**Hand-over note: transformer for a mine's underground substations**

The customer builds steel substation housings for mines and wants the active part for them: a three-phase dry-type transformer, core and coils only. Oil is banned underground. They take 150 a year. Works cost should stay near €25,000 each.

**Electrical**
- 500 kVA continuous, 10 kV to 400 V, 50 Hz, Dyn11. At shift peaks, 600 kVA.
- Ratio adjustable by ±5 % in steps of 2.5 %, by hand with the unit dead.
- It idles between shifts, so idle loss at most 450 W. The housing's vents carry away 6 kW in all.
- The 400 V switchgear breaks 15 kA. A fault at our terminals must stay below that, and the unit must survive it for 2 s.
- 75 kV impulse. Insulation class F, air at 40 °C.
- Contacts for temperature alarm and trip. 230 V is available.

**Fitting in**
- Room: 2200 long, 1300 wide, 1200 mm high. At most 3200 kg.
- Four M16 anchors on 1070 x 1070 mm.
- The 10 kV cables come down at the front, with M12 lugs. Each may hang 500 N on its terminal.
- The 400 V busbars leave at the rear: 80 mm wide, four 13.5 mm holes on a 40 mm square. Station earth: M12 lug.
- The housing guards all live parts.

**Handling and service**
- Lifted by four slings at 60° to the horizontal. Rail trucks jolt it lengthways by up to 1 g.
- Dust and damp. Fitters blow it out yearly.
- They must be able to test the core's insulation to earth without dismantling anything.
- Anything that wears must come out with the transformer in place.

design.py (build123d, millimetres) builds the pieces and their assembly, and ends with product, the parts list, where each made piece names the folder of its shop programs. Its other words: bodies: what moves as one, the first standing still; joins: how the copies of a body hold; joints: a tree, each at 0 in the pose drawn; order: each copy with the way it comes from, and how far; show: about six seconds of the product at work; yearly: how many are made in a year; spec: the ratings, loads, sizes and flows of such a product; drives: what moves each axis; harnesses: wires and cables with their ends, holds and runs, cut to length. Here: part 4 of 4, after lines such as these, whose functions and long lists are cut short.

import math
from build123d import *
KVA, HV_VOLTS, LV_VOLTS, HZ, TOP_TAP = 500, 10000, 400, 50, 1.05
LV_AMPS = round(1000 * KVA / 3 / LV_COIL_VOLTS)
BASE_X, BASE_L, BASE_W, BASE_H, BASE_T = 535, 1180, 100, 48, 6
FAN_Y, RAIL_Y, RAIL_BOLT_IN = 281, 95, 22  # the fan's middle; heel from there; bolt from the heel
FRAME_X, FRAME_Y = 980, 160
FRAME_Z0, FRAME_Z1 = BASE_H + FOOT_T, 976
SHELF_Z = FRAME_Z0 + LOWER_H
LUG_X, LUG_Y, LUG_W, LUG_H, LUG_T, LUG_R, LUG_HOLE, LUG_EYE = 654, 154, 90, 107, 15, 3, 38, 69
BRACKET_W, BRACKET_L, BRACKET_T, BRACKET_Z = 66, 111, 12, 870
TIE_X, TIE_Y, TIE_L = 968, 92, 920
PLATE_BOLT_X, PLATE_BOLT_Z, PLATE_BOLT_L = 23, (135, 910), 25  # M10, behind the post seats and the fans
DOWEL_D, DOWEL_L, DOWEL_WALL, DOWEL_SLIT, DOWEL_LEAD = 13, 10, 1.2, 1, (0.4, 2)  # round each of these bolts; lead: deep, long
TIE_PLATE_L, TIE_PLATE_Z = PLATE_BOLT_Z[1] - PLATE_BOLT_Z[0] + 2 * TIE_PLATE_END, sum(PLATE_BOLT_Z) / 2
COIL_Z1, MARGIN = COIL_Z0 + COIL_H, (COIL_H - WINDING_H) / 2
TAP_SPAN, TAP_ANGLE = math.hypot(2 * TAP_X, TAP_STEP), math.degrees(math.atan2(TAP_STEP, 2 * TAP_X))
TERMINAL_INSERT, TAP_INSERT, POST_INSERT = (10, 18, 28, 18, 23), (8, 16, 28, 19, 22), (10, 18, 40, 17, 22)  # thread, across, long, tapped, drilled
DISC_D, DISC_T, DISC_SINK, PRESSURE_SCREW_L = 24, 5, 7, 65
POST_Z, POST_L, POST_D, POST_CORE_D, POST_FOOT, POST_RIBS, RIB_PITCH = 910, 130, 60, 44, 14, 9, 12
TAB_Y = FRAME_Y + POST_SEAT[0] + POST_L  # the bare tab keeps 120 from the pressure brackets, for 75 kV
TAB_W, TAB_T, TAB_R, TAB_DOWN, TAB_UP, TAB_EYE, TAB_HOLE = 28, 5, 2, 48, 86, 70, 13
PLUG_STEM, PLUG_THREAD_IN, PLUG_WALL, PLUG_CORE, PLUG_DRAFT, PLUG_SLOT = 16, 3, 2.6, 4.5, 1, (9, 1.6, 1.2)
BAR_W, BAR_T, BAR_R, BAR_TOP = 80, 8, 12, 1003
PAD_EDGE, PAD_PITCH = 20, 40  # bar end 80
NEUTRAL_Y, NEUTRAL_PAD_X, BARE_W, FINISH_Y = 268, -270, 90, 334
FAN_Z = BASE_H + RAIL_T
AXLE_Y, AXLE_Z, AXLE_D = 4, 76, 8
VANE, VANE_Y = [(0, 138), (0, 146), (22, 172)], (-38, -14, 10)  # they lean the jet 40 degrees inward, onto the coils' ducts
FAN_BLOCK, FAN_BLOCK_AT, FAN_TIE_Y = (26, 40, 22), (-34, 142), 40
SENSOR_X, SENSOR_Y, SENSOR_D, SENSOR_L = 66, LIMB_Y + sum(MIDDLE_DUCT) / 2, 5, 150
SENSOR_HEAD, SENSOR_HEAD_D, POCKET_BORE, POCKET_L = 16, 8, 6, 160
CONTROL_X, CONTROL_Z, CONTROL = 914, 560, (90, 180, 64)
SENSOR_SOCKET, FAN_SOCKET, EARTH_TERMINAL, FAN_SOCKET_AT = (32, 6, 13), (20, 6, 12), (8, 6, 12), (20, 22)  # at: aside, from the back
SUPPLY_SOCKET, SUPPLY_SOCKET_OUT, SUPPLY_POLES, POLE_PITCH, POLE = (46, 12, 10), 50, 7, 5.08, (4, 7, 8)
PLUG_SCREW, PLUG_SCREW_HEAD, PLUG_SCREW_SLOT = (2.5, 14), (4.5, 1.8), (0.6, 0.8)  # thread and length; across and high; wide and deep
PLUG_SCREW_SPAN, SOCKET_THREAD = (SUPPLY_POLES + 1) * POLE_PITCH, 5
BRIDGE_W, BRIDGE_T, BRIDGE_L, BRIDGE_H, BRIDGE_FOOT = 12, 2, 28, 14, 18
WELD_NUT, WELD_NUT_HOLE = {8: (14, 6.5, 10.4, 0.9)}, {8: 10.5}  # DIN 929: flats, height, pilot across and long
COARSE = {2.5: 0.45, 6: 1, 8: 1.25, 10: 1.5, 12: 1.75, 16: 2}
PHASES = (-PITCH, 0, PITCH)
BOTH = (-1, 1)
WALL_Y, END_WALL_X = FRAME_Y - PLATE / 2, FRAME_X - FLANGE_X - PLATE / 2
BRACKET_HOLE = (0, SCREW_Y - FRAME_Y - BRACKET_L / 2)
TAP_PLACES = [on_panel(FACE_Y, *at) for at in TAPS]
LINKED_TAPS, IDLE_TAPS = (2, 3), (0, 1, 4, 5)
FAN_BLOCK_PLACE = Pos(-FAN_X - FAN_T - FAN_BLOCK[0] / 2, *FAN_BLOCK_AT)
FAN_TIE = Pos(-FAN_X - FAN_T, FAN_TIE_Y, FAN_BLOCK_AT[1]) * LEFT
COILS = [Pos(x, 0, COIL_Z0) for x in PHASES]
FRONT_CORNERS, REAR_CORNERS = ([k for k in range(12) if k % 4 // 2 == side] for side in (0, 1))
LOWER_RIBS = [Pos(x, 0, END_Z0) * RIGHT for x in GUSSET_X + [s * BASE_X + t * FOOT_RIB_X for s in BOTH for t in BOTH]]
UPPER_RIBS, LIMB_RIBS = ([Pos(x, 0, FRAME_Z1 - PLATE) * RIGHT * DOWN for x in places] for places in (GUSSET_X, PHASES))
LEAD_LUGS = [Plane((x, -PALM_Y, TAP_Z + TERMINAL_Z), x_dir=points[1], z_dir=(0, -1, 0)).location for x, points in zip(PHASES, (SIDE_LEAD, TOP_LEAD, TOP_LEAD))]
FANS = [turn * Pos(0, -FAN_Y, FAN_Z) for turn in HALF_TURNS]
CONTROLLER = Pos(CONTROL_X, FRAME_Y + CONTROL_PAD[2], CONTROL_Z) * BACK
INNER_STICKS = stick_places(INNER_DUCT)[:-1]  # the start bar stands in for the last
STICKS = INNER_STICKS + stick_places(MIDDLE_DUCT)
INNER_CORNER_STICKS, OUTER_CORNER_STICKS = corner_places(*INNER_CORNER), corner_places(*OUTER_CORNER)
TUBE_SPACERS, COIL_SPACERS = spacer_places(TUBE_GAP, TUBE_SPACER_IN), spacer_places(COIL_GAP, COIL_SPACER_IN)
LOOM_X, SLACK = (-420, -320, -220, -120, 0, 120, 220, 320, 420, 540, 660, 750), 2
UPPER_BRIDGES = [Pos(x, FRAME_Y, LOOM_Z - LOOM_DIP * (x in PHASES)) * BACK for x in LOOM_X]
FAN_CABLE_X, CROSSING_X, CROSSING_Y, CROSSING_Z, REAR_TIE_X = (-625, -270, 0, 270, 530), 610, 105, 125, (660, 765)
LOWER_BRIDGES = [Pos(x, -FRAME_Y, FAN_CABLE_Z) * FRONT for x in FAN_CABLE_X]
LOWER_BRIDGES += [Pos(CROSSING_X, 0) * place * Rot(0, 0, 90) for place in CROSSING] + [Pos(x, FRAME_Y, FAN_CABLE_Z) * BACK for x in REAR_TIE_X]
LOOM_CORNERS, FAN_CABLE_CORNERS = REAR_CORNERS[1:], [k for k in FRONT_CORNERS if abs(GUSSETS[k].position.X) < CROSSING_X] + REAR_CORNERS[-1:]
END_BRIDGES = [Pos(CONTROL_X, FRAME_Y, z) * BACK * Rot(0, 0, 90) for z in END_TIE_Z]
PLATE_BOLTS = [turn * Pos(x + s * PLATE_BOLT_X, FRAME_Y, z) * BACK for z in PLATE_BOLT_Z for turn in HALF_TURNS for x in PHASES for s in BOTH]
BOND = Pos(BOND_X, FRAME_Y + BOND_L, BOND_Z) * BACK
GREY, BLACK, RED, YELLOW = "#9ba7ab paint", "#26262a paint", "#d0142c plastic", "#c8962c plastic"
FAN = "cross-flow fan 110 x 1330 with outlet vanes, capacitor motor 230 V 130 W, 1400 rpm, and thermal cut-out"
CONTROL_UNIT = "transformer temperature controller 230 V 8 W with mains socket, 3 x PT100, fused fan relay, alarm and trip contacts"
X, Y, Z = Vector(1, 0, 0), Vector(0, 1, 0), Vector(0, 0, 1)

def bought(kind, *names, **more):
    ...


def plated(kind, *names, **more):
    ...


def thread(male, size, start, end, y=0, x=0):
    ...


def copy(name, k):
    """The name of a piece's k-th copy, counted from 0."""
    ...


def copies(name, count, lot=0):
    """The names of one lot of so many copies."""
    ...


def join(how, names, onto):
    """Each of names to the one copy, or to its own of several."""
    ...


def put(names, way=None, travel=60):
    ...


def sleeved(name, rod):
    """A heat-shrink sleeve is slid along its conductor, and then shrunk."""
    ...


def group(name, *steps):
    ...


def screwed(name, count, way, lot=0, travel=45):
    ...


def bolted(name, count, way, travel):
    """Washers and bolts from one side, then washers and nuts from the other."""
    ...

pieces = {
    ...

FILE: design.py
    **bought(FAN, "Fan impeller", finish="aluminium", material="aluminium 5052-H32", grams=1200),
    **bought("PT100 probe 5 x 150, three-wire, with screened PTFE lead", "Sensor", finish="stainless steel", material="stainless steel 304", grams=25),
    **bought(CONTROL_UNIT, "Controller", finish="#d8d6cc plastic", material="PC-ABS V0", grams=900),
    **bought(CONTROL_UNIT, "Supply socket", finish="green plastic", material="PA6 V0", grams=10),
    **bought("mains plug, pluggable screw terminal 5.08 with screw flanges, 7 poles, 250 V 12 A", "Supply plug", finish="green plastic", material="PA6 V0", grams=12),
    **bought("slotted flange screw M2.5 x 14", "Plug screw", finish="zinc steel", material="mild steel S235", grams=0.7, threads=thread(True, PLUG_SCREW[0], 0, -PLUG_SCREW[1])),
    **plated(f"ROD M8x{TIE_L}", "Tie rod"),
    **plated("ISO4017 M16x30", "Foot bolt"),
    **plated(f"ISO4017 M12x{PRESSURE_SCREW_L}", "Pressure screw"),
    **plated("ISO4017 M12x35", "Frame bolt", "Neutral bolt"),
    **bought(f"ISO4017 M10x{PLATE_BOLT_L}", "Plate bolt", finish="zinc steel"),
    **bought("ISO10642 M6x16", "Nut bar screw", finish="zinc steel"),
    **bought(f"slotted spring pin ISO 13337 {DOWEL_D} x {DOWEL_L}", "Plate dowel", finish="blackened steel", material="spring steel", grams=3.3),
    **plated("ISO4017 M12x20", "Earth bolt"),
    **plated("ISO4017 M10x25", "Lead bolt", "Post bolt"),
    **plated("ISO4017 M10x20", "Terminal bolt", "Tab bolt"),
    **plated("ISO4017 M8x30", "Standoff bolt"),
    **plated("ISO4017 M8x25", "Barrier bolt"),
    **plated("ISO4017 M8x20", "Strap bolt", "Rail bolt", "Brace bolt"),
    **plated("ISO4017 M8x16", "Tap bolt", "Seat bolt"),
    **plated("ISO4017 M6x20", "Fan bolt"),
    **plated("ISO4017 M6x12", "Controller bolt", "Bonding bolt"),
    **plated("ISO4032 M12", "Frame nut", "Neutral nut"),
    **plated("ISO4035 M12", "Lock nut"),
    **plated("ISO4032 M8", "Tie nut", "Barrier nut", "Strap nut"),
    **bought("weld nut DIN 929 M8", "Rail weld nut", finish=GREY, material="mild steel S235", grams=6, threads=thread(False, 8, 0, WELD_NUT[8][1])),
    **plated("ISO7040 M6", "Fan nut"),
    **plated("ISO7089 M12", "Frame washer"),
    **plated("ISO7089 M6", "Fan washer", "Bonding washer"),
    **plated("toothed lock washer DIN 6797 A M6", "Earth lock washer", material="spring steel", grams=0.3),
    **plated("spring lock washer DIN 127 M12", "Frame spring washer", material="spring steel", grams=4),
    **plated("conical washer DIN 6796 M16", "Foot washer", material="spring steel", grams=30),
    **plated("conical washer DIN 6796 M12", "Neutral washer", "Earth washer", material="spring steel", grams=12),
    **bought("conical washer DIN 6796 M10", "Plate washer", finish="zinc steel", material="spring steel", grams=6),
    **plated("conical washer DIN 6796 M10", "Terminal washer", "Lead washer", "Post washer", "Tab washer", material="spring steel", grams=6),
    **plated("conical washer DIN 6796 M8", "Tap washer", "Seat washer", "Standoff washer", "Brace washer", "Strap washer", "Rail washer", "Tie washer", "Barrier washer",
             material="spring steel", grams=3),
    **plated("conical washer DIN 6796 M6", "Controller washer", material="spring steel", grams=1.4),
}
pieces["Pressure bracket"]["threads"] = thread(False, 12, 0, BRACKET_T, BRACKET_HOLE[1])
pieces["Tap insert"]["threads"] = thread(False, 8, 0, -TAP_INSERT[3])
pieces["Supply socket"]["threads"] = [each for s in BOTH for each in thread(False, PLUG_SCREW[0], SUPPLY_SOCKET[2], SUPPLY_SOCKET[2] - SOCKET_THREAD, x=s * PLUG_SCREW_SPAN / 2)]
pieces["Tap plug"]["threads"] = thread(True, 8, PLUG_THREAD_IN, -PLUG_STEM)

# Loops from left to right, front row then rear.
LINERS, LOOPS, BANDS = ([[copy(f"{kind} core {part}", k + row) for kind, k in (("Narrow", 0), ("Wide", 0), ("Wide", 2), ("Narrow", 2))] for row in (0, 1)] for part in ("liner", "loop", "band"))
BRIDGES = iter(copies("Tie bridge", len(UPPER_BRIDGES + LOWER_BRIDGES + END_BRIDGES)))
UPPER_TIES, LOWER_TIES, END_TIES = ([next(BRIDGES) for _ in places] for places in (UPPER_BRIDGES, LOWER_BRIDGES, END_BRIDGES))
UPPER_GROMMETS, LOWER_GROMMETS = (copies("Grommet", len(LOOM_CORNERS), lot) for lot in (0, 1))
LOWER_CROSS_RIBS, UPPER_CROSS_RIBS = copies("Cross rib", len(LOWER_RIBS)), copies("Cross rib", len(LOWER_RIBS + UPPER_RIBS))[len(LOWER_RIBS):]
WINDOW_BOARDS = ["Narrow window board-1", *copies("Wide window board", 2), "Narrow window board-2"]
LAP_BOARDS = copies("Long lap board", 4) + copies("Short lap board", 4)
HV_LEADS, LEAD_SLEEVES = [f"HV lead {phase}-1" for phase in "ABC"], [f"Lead sleeve {phase}-1" for phase in "ABC"]
DELTA_LINKS, LINK_SLEEVES = (copies(f"Short {name}", 2) + [f"Long {name}-1"] for name in ("delta link", "link sleeve"))


def side(name, corners):
    return [copy(name, k) for k in corners]


def yoke_boards(row):
    """The front or the rear four, from left to right."""
    return [copy("Short yoke board", 1 - row), copy("Long yoke board", row), copy("Long yoke board", 2 + row), copy("Short yoke board", 2 + row)]


def sill_boards(row):
    """The front or the rear four, from left to right."""
    left, right = copies("Narrow sill board", 2, row)
    return [left, *copies("Wide sill board", 2, row), right]


def duct_sticks(n):
    """Those of a coil's inner duct, and those of its middle one."""
    flat = copies("Duct stick", len(STICKS), n)
    return (flat[:len(INNER_STICKS)] + copies("Inner corner stick", len(INNER_CORNER_STICKS), n),
            flat[len(INNER_STICKS):] + copies("Outer corner stick", len(OUTER_CORNER_STICKS), n))


def coil_joins(n):
    foil, wrap, tube, body = (copy(name, n) for name in ("LV winding", "LV wrap", "Barrier tube", "HV resin body"))
    (inner_sticks, outer_sticks), taps, terminals = duct_sticks(n), copies("Tap insert", 6, n), copies("Terminal insert", 2, n)
    tube_spacers, coil_spacers = copies("Tube spacer", len(TUBE_SPACERS), n), copies("Coil spacer", len(COIL_SPACERS), n)
    halves = [copy(f"{half} HV winding", n) for half in ("Lower", "Upper")]
    return [
        *join("glue", inner_sticks + [copy("Bar packer", n)], copy("LV former", n)),
        *join("glue", inner_sticks + outer_sticks + copies("Inner edge ring", 2, n) + copies("Outer edge ring", 2, n) + [copy("Sensor pocket", n), wrap], foil),
        *join("weld", [copy("LV start bar", n), copy("LV finish bar", n)], foil),
        [copy("Start sleeve", n), copy("LV start bar", n), "glue"], [copy("Finish sleeve", n), copy("LV finish bar", n), "glue"],
        *join("glue", tube_spacers, wrap), *join("glue", tube_spacers + coil_spacers, tube), *join("glue", coil_spacers, body),
        *join("glue", halves + copies("Section ring", 3, n), copy("HV mesh", n)), *join("glue", halves, copy("HV bandage", n)),
        *join("solder", terminals, halves), *join("solder", taps[::2] + taps[1::2], halves),
        *[[body, name, "overmould"] for name in halves + taps + terminals],
        *[[copy("HV post", n), name, "overmould"] for name in copies("Post insert", 2, n)],
        *[[copy("Neutral standoff", n), name, "overmould"] for name in copies("Tap insert", 2, 9 + n)],
        *[[copy("Terminal brace", n), name, "overmould"] for name in copies("Brace insert", 2, n)],
        *join("glue", copies("Limb packer", 2, n) + copies("Face packer", 4, n), copy("LV former", n)),
        *join("glue", WINDOW_BOARDS[n:n + 2] + sill_boards(0)[n:n + 2] + sill_boards(1)[n:n + 2], copy("LV former", n)),
        [copy("Loop separator", n), BANDS[0][n], "glue"],
        [copy("Sensor", n), copy("Sensor pocket", n), "glue"],  # a bead of silicone
    ]


joins = [
    # MAG fillet welds, a3 at the gussets, with 309L wire at the stainless earth points
    *join("weld", copies("Lower ear", 4) + copies("Block shelf", 12) + copies("Lower gusset", 12) + LOWER_CROSS_RIBS + copies("Foot", 2) + copies("Air baffle", 2)
          + ["Earth boss-1", "Bonding boss-1", "Core earth lug-1"] + LOWER_TIES, "Lower clamp-1"),
    *join("weld", copies("Lower gusset", 12), copies("Block shelf", 12)),
    *join("weld", copies("Upper ear", 4) + copies("Lifting lug", 4) + copies("Pressure bracket", 12) + copies("Front gusset", 6) + copies("Rear gusset", 6)
          + UPPER_CROSS_RIBS + copies("Limb rib", 3) + copies("Post shelf", 3) + copies("Post rib", 3) + copies("Neutral seat", 3) + UPPER_TIES, "Upper clamp-1"),
    *join("weld", copies("Front gusset", 6) + copies("Rear gusset", 6), side("Pressure bracket", FRONT_CORNERS + REAR_CORNERS)),
    *join("weld", copies("Controller pad", 2) + END_TIES, "End frame-1"),
    *join("weld", copies("Post seat", 3), copies("Post shelf", 3)), *join("weld", copies("Post rib", 3), copies("Post shelf", 3)),
    *join("weld", copies("Rail cleat", 8), copies("Base channel", 2)), *join("weld", copies("Rail guide", 4), copies("Fan rail", 4)[1::2]),
    # Projection welds
    *join("weld", copies("Rail weld nut", 8), copies("Fan rail", 4)),
    # The spring pins grip in their drilled holes
    *join("press", copies("Plate dowel", len(PLATE_BOLTS)), ["Lower clamp-1", "Upper clamp-1"]),
    *join("press", copies("Plate dowel", len(PLATE_BOLTS)), 2 * (copies("Tie plate", 6)[::2] + copies("Tie plate", 6)[::-2])),
    # Bushings in the gussets that cables pass
    *join("snap", UPPER_GROMMETS + LOWER_GROMMETS, copies("Rear gusset", 6)[1:] + side("Lower gusset", FAN_CABLE_CORNERS)),
    # Linings are bonded with epoxy
    *join("glue", LAP_BOARDS + copies("Core shim", 4), "Lower clamp-1"), *join("glue", copies("Core shim", 4, 1), "Upper clamp-1"),
    *join("glue", copies("Lower sleeper", 4) + copies("Upper sleeper", 4) + copies("End sleeper", 4), copies("Core shim", 8) + copies("End shim", 4)),
    *join("glue", yoke_boards(0), LOOPS[0]), *join("glue", yoke_boards(1), LOOPS[1]),
    *join("glue", copies("Limb side board", 4), copies("End frame", 2)), *join("glue", copies("End shim", 4), copies("End frame", 2)),
    *[each for boards in (WINDOW_BOARDS, sill_boards(0), sill_boards(1)) for each in join("glue", copies("Yoke prop", 2), boards[::3])],
    *join("glue", copies("Limb back board", 2), [BANDS[0][3], BANDS[0][0]]), *join("glue", copies("Tie liner", 6), copies("Tie plate", 6)),
    *join("glue", copies("Row separator", 2), LOOPS[0][1]), *join("glue", copies("Limb separator", 8), LOOPS[0]),
    # The edge coat bonds liner and band to their loop; the lap wraps are laid wet
    *[each for row in (0, 1) for each in join("glue", LINERS[row], LOOPS[row]) + join("glue", BANDS[row], LOOPS[row]) + join("glue", copies("Lap wrap", 4), BANDS[row])],
    # An earth tab lies 40 deep between the bare ribbons of each loop; the tabs are soft-soldered to the strap with an iron
    *join("solder", copies("Earth tab", 8), "Earth strap-1"),
    # Both ends of the leads are silver-brazed by torch, and then tinned; sleeves hold by their lining
    *join("solder", HV_LEADS, copies("HV tab", 3)), *join("solder", copies("Lead lug", 3), HV_LEADS),
    *join("glue", LEAD_SLEEVES + LINK_SLEEVES, HV_LEADS + DELTA_LINKS),
    *join("glue", copies("Short bar sleeve", 2) + ["Long bar sleeve-1"], "Neutral bar-1"),
    *[each for n in range(3) for each in coil_joins(n)],
]


def at_both_ends(name, n):
    return [put(copies(name, 8, 2 * n + k), end, 25) for k, end in enumerate((-Z, Z))]

def phase_steps(n, phase):
    """Winds and casts one phase, nests its coils, and makes up its insulators and lead."""
    inner_sticks, outer_sticks = duct_sticks(n)
    return [
        *[group(f"tie {k + 1}", put(copy("Tie plate", k)), put(copy("Tie liner", k), inward)) for k, inward in ((2 * n, -Y), (2 * n + 1, Y))],
        group(f"HV coil {phase}", put(copy("HV mesh", n)), put(copies("Section ring", 3, n), Z, 500),
              put([copy("Lower HV winding", n), copy("Upper HV winding", n)], "wound"), put(copies("Tap insert", 6, n) + copies("Terminal insert", 2, n), -Y),
              put(copy("HV bandage", n), "wound"), put(copy("HV resin body", n), "poured")),
        group(f"LV conductor {phase}", put(copy("LV winding", n)), put(copy("LV start bar", n), -Y, 100), put(copy("LV finish bar", n), Y, 200)),
        group(f"phase {phase}", put(copy("LV former", n)), put(inner_sticks + [copy("Bar packer", n)], Z, 600), put(f"@LV conductor {phase}", Z, 600),
              put(copies("Inner edge ring", 2, n), "wound"), put(outer_sticks, -Z, 600), put(copy("Sensor pocket", n), Z, 600), put(copies("Outer edge ring", 2, n), "wound"),
              put(copy("LV wrap", n), "wound"), sleeved(copy("Start sleeve", n), copy("LV start bar", n)), sleeved(copy("Finish sleeve", n), copy("LV finish bar", n)),
              *at_both_ends("Tube spacer", n), put(copy("Barrier tube", n), -Z, 600), put(f"@HV coil {phase}", -Z, 600), *at_both_ends("Coil spacer", n),
              put(copies("Limb packer", 2, n), Z, 600)),
        group(f"post {phase}", put(copies("Post insert", 2, n)), put(copy("HV post", n), "poured")),
        group(f"standoff {phase}", put(copies("Tap insert", 2, 9 + n)), put(copy("Neutral standoff", n), "poured")),
        group(f"brace {phase}", put(copies("Brace insert", 2, n)), put(copy("Terminal brace", n), "poured")),
        group(f"lead {phase}", put(HV_LEADS[n]), put(copy("HV tab", n), Y), put(copy("Lead lug", n), -LEAD_LUGS[n].x_axis.direction, 20), sleeved(LEAD_SLEEVES[n], HV_LEADS[n])),
        group(f"link {phase}", put(DELTA_LINKS[n]), sleeved(LINK_SLEEVES[n], DELTA_LINKS[n])),
    ]


def laced(row):
    """A row of loops is opened at the laps, passed through the coils and closed from the inside outward, over its earth tabs."""
    return [put(LINERS[row], "laced"), put(copies("Earth tab", 4, row), -Z), put(LOOPS[row], "laced"), put(BANDS[row], "laced")]


def flange_steps(lot, inward, out):
    """The eight bolts of one flange are brought in behind the ears."""
    return [put(copies("Frame washer", 8, lot), inward, 10), {"put": copies("Frame bolt", 8, lot), "path": [list(45 * inward), list(160 * out)]},
            *[put(names, -inward) for names in (copies("Frame washer", 8, 4 + lot), copies("Frame spring washer", 8, lot), copies("Frame nut", 8, lot))]]


def barrier_steps(lot, inward, out):
    """Its three bolts for the end barrier are brought in past the coil."""
    return [*[{"put": copies(f"Barrier {name}", 3, lot), "path": [list(28 * inward), list(160 * out)]} for name in ("washer", "bolt")],
            *[put(names, -inward) for names in (copies("Barrier washer", 3, 4 + lot), copies("Barrier nut", 3, lot))]]


def plate_steps(lot, *path):
    """One bolt pulls a tie plate's end against the clamp while a long fitting bolt draws the other's dowel in; then both are tightened to 45 N m."""
    return [{"put": copies(f"Plate {name}", 6, lot), "path": [list(move) for move in path]} for name in ("dowel", "washer", "bolt")]


def nut_bar_steps(lot, end):
    return [put(copies("Nut bar", 6, lot), end), put(copies("Nut bar screw", 3, 2 * lot), Y, 20), put(copies("Nut bar screw", 3, 2 * lot + 1), -Y, 20)]


def snapped(grommets, out):
    """Grommets are brought in beside their gussets once the clamp is painted."""
    return {"put": grommets, "path": [list(15 * X), list(150 * out)]}


def cushioned(shims, sleepers, cushions, way):
    return [put(names, way, 170) for names in (shims, sleepers, cushions)]


def fan_steps(n, name):
    """Bolts a fan on its two rails."""
    rails = [group(f"rail {k + 1}", put(copy("Fan rail", k)), put(copies("Rail weld nut", 2, k), Z)) for k in (2 * n, 2 * n + 1)]
    rails[1]["steps"].append(put(copies("Rail guide", 2, n), Z))
    unit = [copy(f"Fan {part}", n) for part in ("housing", "tongue", "motor plate", "bearing plate", "grille", "motor", "terminal block", "impeller")]
    return rails + [group(name, put(unit + copies("Fan vane", len(VANE_Y), n)), put(["@" + rail["group"] for rail in rails], -Z), *screwed("Fan", 4, -Z, n),
                          put(copies("Fan washer", 4, 2 + n), Z, 25), put(copies("Fan nut", 4, n), Z, 25))]


FLANGE_WAYS = ((-X, -Y), (-X, Y), (X, Y), (X, -Y))  # inward and out, at each flange of the end frames
order = [
    *[group(f"base {k + 1}", put(copy("Base channel", k)), put(copies("Rail cleat", 4, k), s * X)) for k, s in enumerate(BOTH)],
    group("lower weldment", put("Lower clamp-1"), put(LOWER_CROSS_RIBS, Z, 170), put(copies("Foot", 2) + LOWER_TIES[6:9] + ["Core earth lug-1"], -Z),
          put(copies("Lower ear", 2, 1) + side("Block shelf", FRONT_CORNERS) + LOWER_TIES[:6], -Y), put(side("Lower gusset", FRONT_CORNERS), -Y, 180),
          put(copies("Lower ear", 2) + side("Block shelf", REAR_CORNERS) + LOWER_TIES[9:] + ["Earth boss-1", "Bonding boss-1"], Y), put(side("Lower gusset", REAR_CORNERS), Y, 180),
          put("Air baffle-1", -Y, 100), put("Air baffle-2", Y, 100), snapped(LOWER_GROMMETS[:-1], -Y), snapped(LOWER_GROMMETS[-1:], Y)),
    group("upper weldment", put("Upper clamp-1"), put(UPPER_CROSS_RIBS + copies("Limb rib", 3), -Z, 130), put(copies("Lifting lug", 4), Z),
          put(copies("Upper ear", 2, 1) + side("Pressure bracket", FRONT_CORNERS) + copies("Post shelf", 3), -Y), put(copies("Post rib", 3), -Y, 130),
          put(copies("Front gusset", 6) + copies("Post seat", 3), -Y, 130),
          put(copies("Upper ear", 2) + side("Pressure bracket", REAR_CORNERS) + copies("Neutral seat", 3) + UPPER_TIES, Y), put(copies("Rear gusset", 6), Y, 130),
          snapped(UPPER_GROMMETS, Y)),
    *[step for n, phase in enumerate("ABC") for step in phase_steps(n, phase)],
    # The three phases are slung through their bores onto cradles on a tilting table, and stay lying there until the frame is closed round them;
    # trestles under the yokes bear the core meanwhile. Ways are given as for the upright unit
    group("core and coils", put([f"@phase {phase}" for phase in "ABC"]), put(WINDOW_BOARDS, Z, 250),
          *laced(0), put(copies("Limb separator", 8), Z, 700), put("Row separator-1", Y, 320), *laced(1),
          put(copies("Loop separator", 3), Z, 700), put("Row separator-2", Z, 200), put(copies("Face packer", 12), -Z, 700),
          put("Earth strap-1", -Z), put(copies("Lap wrap", 4), "wound"), put(sill_boards(0), -Y, 170), put(sill_boards(1), Y, 170), put(copies("Yoke prop", 2), -Y, 340),
          put([f"@tie {k + 1}" for k in range(6)], -Z, TIE_PLATE_L), *nut_bar_steps(0, -Z), *nut_bar_steps(1, Z), put("Limb back board-1", X), put("Limb back board-2", -X),
          put(yoke_boards(0), -Y), put(yoke_boards(1), Y)),
    # The laced core is measured, each coil's end from its former's foot, and each shelf from the clamp's legs; then the shims are picked
    group("lower clamp", put("@lower weldment"), put(LAP_BOARDS, Z, 170), *cushioned(copies("Core shim", 4), copies("Lower sleeper", 4), copies("Core cushion", 4), Z)),
    group("upper clamp", put("@upper weldment"), *cushioned(copies("Core shim", 4, 1), copies("Upper sleeper", 4), copies("Core cushion", 4, 1), -Z)),
    group("right end", put("End frame-1"), put(copies("Controller pad", 2) + END_TIES, Y), put(copies("Limb side board", 2), -X, 130),
          *cushioned(*[copies(f"End {name}", 2) for name in ("shim", "sleeper", "cushion")], -X)),
    group("left end", put("End frame-2"), put(copies("Limb side board", 2, 1), X, 130), *cushioned(*[copies(f"End {name}", 2, 1) for name in ("shim", "sleeper", "cushion")], X)),
    # The clamps are brought to the core and coils, which are never lifted without their frame
    group("active part", put("@core and coils"), put(copies("Block cushion", 12), -Z), put(copies("Lower block", 12), -Z), put(copies("Block shim", 12), -Z), put("@lower clamp", -Z, 250),
          put(copies("Block cushion", 12, 1), Z), put(copies("Upper block", 12), Z), put(copies("Pressure disc", 12), Z),
          put("@upper clamp", Z, 200), put("@right end", X, 150), put("@left end", -X, 150),
          # The dowelled tie plates set the clamps' distance, so they are bolted before the end frames; their upper bolts are let down behind the seats
          *plate_steps(0, 45 * Y), *plate_steps(1, -45 * Y), *plate_steps(2, 70 * Y, 200 * Z), *plate_steps(3, -30 * Y, 200 * Z),
          *[step for lot, ways in enumerate(FLANGE_WAYS) for step in flange_steps(lot, *ways)],
          put(copies("Tie rod", 4), Z, TIE_L), put(copies("Tie washer", 4), Z), put(copies("Tie nut", 4), Z), put(copies("Tie washer", 4, 1), -Z, 20), put(copies("Tie nut", 4, 1), -Z, 20),
          put(copies("Lock nut", 12), Z), put(copies("Pressure screw", 12), Z, 80), *bolted("Strap", 1, -X, travel=25),
          put(["@base 1", "@base 2"], -Z), *screwed("Foot", 4, -Z, travel=90)),
    *fan_steps(0, "front fan"), *fan_steps(1, "rear fan"),
    group("neutral", put("Neutral bar-1"), put(copies("Short bar sleeve", 2), -X, 560), put("Long bar sleeve-1", X, 560)),
    # The table stands the unit on its base; from here on it is lifted by its four lugs
    put("@active part"),
    put(copies("End barrier", 2), -Y, 560), *[step for lot, ways in enumerate(FLANGE_WAYS) for step in barrier_steps(lot, *ways)],
    put([f"@brace {phase}" for phase in "ABC"], Z, 120), *screwed("Brace", 3, -Y, travel=22), *screwed("Brace", 3, Y, 1),
    put([f"@standoff {phase}" for phase in "ABC"], Z), *screwed("Seat", 3, -Y, travel=18),
    put("@neutral", Z, 100), *bolted("Neutral", 6, Y, travel=36), *screwed("Standoff", 3, Y, travel=32),
    put([f"@post {phase}" for phase in "ABC"], -Y), *[{"put": copies(f"Post {name}", 3), "path": [list(26 * Y), list(200 * Z)]} for name in ("washer", "bolt")],
    put(copies("Tap link", 3) + copies("Tap plug", 12), -Y), *screwed("Tap", 6, -Y),
    put(["@link A", "@link B"], -Y), put("@link C", -Y), *screwed("Terminal", 3, -Y),
    put([f"@lead {phase}" for phase in "ABC"], -Y), *screwed("Lead", 3, -Y), *screwed("Tab", 3, -Y),
    put(copies("Sensor", 3), Z, 170), put(["Controller-1", "Supply socket-1"], Y), *screwed("Controller", 4, Y),
    put("Supply plug-1", -Z, 15), put(copies("Plug screw", 2), -Z, 20), *screwed("Earth", 1, Y),
    put("Bonding washer-1", Y, 10), put("Earth lock washer-1", Y, 10), put("Bonding bolt-1", Y, 20),
    put("@front fan", -Y, 450), put("@rear fan", Y, 450), *screwed("Rail", 8, -Z, travel=22),
]

# Power: 10 kV 28.9 A from the housing's switchgear to the three tabs, by the leads to the delta; 400 V 722 A from the finish bars and the neutral bar.
# Dyn11: the HV turns from the top terminal and the LV turns from the finish bar run the same way round. The housing's switchgear fuses both sides.
# Auxiliary supply: 230 V 1.3 A from the housing, at the screw terminals of the controller's supply plug; alarm and trip contacts leave by the same plug.
# Fans: 230 V 0.6 A each, from the controller's fuse and relay by the harness "Fans", with their earth cores; its green-yellow wire bonds the controller to the frame.
# Sensors: three PT100 at 1 mA
def tie(name, place, lift):
    return {"tie": name, "at": list((place * Pos(0, 0, BRIDGE_H + lift)).position), "along": list(place.x_axis.direction)}


def along_loom(first, last):
    """The upper clamp's ties from one to another, with the free lengths between them."""
    return [f"t{first}"] + [each for k in range(first, last) for each in (LOOM_X[k + 1] - LOOM_X[k] + SLACK, f"t{k + 1}")]


def socket(by, x, way, deep):
    return {"on": "Controller-1", "by": by, "at": list((CONTROLLER * Pos(x, way * (CONTROL[1] + FAN_SOCKET[1]) / 2, deep)).position), "out": [0, 0, way], "row": [1, 0, 0]}


def fan_end(n):
    mouth = FANS[n] * FAN_BLOCK_PLACE * Pos(-FAN_BLOCK[0] / 4, FAN_BLOCK[1] / 2)
    return {"on": copy("Fan terminal block", n), "by": "ferrule", "at": list(mouth.position), "out": list(mouth.y_axis.direction), "row": [0, 0, 1], "pitch": 5, "after": "Rail bolt-1"}


harnesses = [
    {"name": "Sensors",
     "ends": {"ctl": socket("D-sub 9", 0, 1, CONTROL[2] / 2),
              **{phase: {"on": copy("Sensor", n), "by": "lead", "at": [PHASES[n] + SENSOR_X, SENSOR_Y, COIL_Z1 + SENSOR_HEAD], "out": [0, 0, 1]} for n, phase in enumerate("ABC")}},
     "holds": {**{f"t{k}": tie(name, place, (3, 4.5, 5.5)[k // 5]) for k, (name, place) in enumerate(zip(UPPER_TIES, UPPER_BRIDGES))}, "end": tie(END_TIES[1], END_BRIDGES[1], 5.5)},
     "runs": [["A", 130, *along_loom(0, 5)], ["B", 130, "t5"], ["C", 130, "t10"],
              {"via": [*along_loom(5, 11), 380, [805, 235, 885], [850, 300, 865], [905, 235, 855], "end", 115, "ctl"], "cover": "grey braid"}],
     "cables": [{"kind": "3x0.14 screened PTFE cable", "d": 3.8, "from": phase, "to": "ctl",
                 "cores": [[f"PT{phase}{k + 1}", str(k + 1), str(3 * n + k + 1), colour, 0.001] for k, colour in enumerate(("white", "red", "red"))]} for n, phase in enumerate("ABC")]},
    {"name": "Fans", "after": "Controller bolt-1",  # tied under the baffles before the fans go in
     "ends": {"front": fan_end(0), "rear": fan_end(1), "pe": socket("ferrule", 0, -1, FAN_SOCKET_AT[1]),
              "bond": {"on": "Bonding boss-1", "by": "ring M6", "at": list(BOND.position), "out": [-1, 0, 0], "row": [0, 1, 0]},
              **{f"out{k}": {**socket("pluggable 5.08 3", -s * FAN_SOCKET_AT[0], -1, FAN_SOCKET_AT[1]), "keyed": f"coding pin {k}", "fitted_in_place": True}
                 for k, s in enumerate(BOTH, 1)}},  # screwed on after threading
     "holds": {**{f"t{k}": tie(name, place, 5.5 if k == 11 else 3) for k, (name, place) in enumerate(zip(LOWER_TIES, LOWER_BRIDGES))}, "end": tie(END_TIES[0], END_BRIDGES[0], 5.5),
               **{f"{name} grip": {**tie(copy("Fan motor plate", n), FANS[n] * FAN_TIE, 4), "after": "Rail bolt-1"} for n, name in enumerate(("front", "rear"))}},
     "runs": [["front", 50, "front grip", 132, [-692, -203, 185], [-672, -181, 168], "t0", 360, "t1", 275, "t2", 275, "t3", 265, "t4", 108, "t5",
               121, [CROSSING_X, -170, 69], "t6", CROSSING_Y + SLACK, "t7", CROSSING_Y + SLACK, "t8", 121, [CROSSING_X, 170, 69], "t9", 73, "t10", 107, "t11"],
              ["rear", 50, "rear grip", 145, [680, 200, 182], [700, 180, 167], "t11"], ["bond", 100, [728, 177, 140], "t11"],
              ["t11", 405, [818, 225, 190], [850, 298, 228], [905, 230, 265], "end"], ["end", 115, "out1"], ["end", 115, "out2"], ["end", 120, "pe"]],
     "wires": [["PE", "pe.1", "bond.1", "2.5 mm2 green-yellow silicone"]],
     "cables": [{"kind": "3x0.75 silicone cable", "d": 5.7, "from": out, "to": fan,
                 "cores": [["FAN L", "1", "1", "brown", 0.6], ["N", "2", "2", "blue", 0.6], ["PE", "3", "3", "green-yellow", 0]]} for out, fan in (("out1", "front"), ("out2", "rear"))]},
]


def tap_screws(phase):
    return [f"tap bolt {phase}1", f"tap bolt {phase}2", f"tap plug {phase}"]


def tap_joints(n, phase):
    """With the unit dead, bolts and plugs come out, and the link is laid across any two neighbouring taps."""
    seats = [list((COILS[n] * TAP_PLACES[k]).position) for k in (*LINKED_TAPS, IDLE_TAPS[2])]
    screws = [{"name": name, "type": "screw", "on": "frame", "moves": name, "at": seat, "axis": [0, -1, 0], "pitch": COARSE[8], "range": [0, UNSCREWED], "comes_out": True}
              for name, seat in zip(tap_screws(phase), seats)]
    link = {"name": f"tap link {phase}", "type": "turn-slide", "on": "frame", "moves": f"tap link {phase}", "at": seats[1], "axis": [0, -1, 0],
            "range": {"slide": [0, LINK_LIFT], "turn": [-2 * TAP_ANGLE, 0]}, "comes_out": True, "after": {screw["name"]: UNSCREWED for screw in screws},
            "holds_by": [copy("Tap washer", 2 * n), copy("Tap link", n)]}
    return screws + [link]


def tap_move(seconds, screws=None, **link):
    moves = {f"tap link {phase}.{way}": value for phase in "ABC" for way, value in link.items()}
    return {"move": moves or {name: screws for phase in "ABC" for name in tap_screws(phase)}, "seconds": seconds}


FAN_RPM, UNSCREWED, LINK_LIFT = 1400, 28 * 360, 12
product = {
    "name": "Cast-resin mining transformer, core and coils, 500 kVA 10/0.4 kV",
    "yearly": 150,
    # It stands on its base channels, and tips only past 45 degrees; the four anchors that hold it in service come with the housing
    "pieces": pieces,
    "bodies": {"frame": [], "front impeller": ["Fan impeller-1"], "rear impeller": ["Fan impeller-2"],
               **{f"tap link {phase}": [copy("Tap link", n)] for n, phase in enumerate("ABC")},
               **{f"tap plug {phase}": [copy("Tap plug", 4 * n + 2)] for n, phase in enumerate("ABC")},
               **{f"tap bolt {phase}{k + 1}": [copy("Tap bolt", 2 * n + k), copy("Tap washer", 2 * n + k)] for n, phase in enumerate("ABC") for k in (0, 1)}},
    "joins": joins,
    "joints": [{"name": f"{name} fan", "type": "hinge", "on": "frame", "moves": f"{name} impeller", "at": [0, s * (FAN_Y - AXLE_Y), FAN_Z + AXLE_Z], "axis": [s, 0, 0]}
               for name, s in zip(("front", "rear"), BOTH)] + [joint for n, phase in enumerate("ABC") for joint in tap_joints(n, phase)],
    "drives": [{"joint": f"{name} fan", "by": [copy("Fan motor", n), copy("Fan impeller", n)], "rated": 0.55, "peak": 0.9, "speed": 6 * FAN_RPM, "brake": False}
               for n, name in enumerate(("front", "rear"))],
    "harnesses": harnesses,
    "order": order,
    "show": [tap_move(0.8, UNSCREWED), tap_move(0.3, slide=LINK_LIFT), tap_move(0.6, turn=-2 * TAP_ANGLE), tap_move(0.6, turn=0), tap_move(0.3, slide=0), tap_move(0.8, 0),
             {"move": {"front fan": 1440, "rear fan": 1440}, "seconds": 3, "steady": True}],
    "spec": {"size": [2 * FRAME_X, BASE_L, FRAME_Z1 + LUG_H],
             "grams": 2900000,
             # Impedance 6%; the loss is the rated limit, 360 W idle and 3700 W loaded. The housing guards the live parts and the fans' inlets.
             "volts": HV_VOLTS, "amps": LV_AMPS, "hz": HZ, "ka": 12, "bil_kv": 75, "watts_lost": 4060, "cooling": "AN/AF", "ip": "IP00",
             # Standing, the lower clamp bears 32 MPa at its feet. The supply cable gives 85 MPa at a post rib, and sinks the tab by 1.2.
             "loads": [*[{"on": name, "newtons": newtons, "way": [0, 0, s]}  # a pressure screw, set to 3 kN, with hot coils; a shelf bears a quarter of its coils too
                         for name, newtons, s in (("Block shelf-1", 5000, -1), ("Pressure bracket-1", 4300, 1))],
                       {"on": "Lifting lug-1", "newtons": 8200, "way": [0.5, 0, 0.866], "at": [-LUG_X, LUG_Y - LUG_T / 2, FRAME_Z1 + LUG_EYE + LUG_HOLE / 2]},  # one of four slings at 60 degrees
                       {"on": "Lower clamp-1", "newtons": 7000, "way": [0, 0, -1], "at": [BASE_X, WALL_Y, SHELF_Z]},  # a quarter of the dead weight
                       {"on": "LV finish bar-2", "newtons": 1000, "way": [0, 1, 0], "at": [0, FINISH_Y, BAR_TOP - PAD_PITCH]},  # 31 kA peak
                       {"on": "HV post-2", "newtons": 500, "way": [0, 0, -1], "at": [0, -TAB_Y, POST_Z]}],  # the supply cable
             "mates": [*[[name, "bar end 80"] for name in copies("LV finish bar", 3)],
                       *[[copy("HV tab", n), "lug M12", [x, -TAB_Y - TAB_T, POST_Z + TAB_EYE], [0, -1, 0]] for n, x in enumerate(PHASES)]]},
}
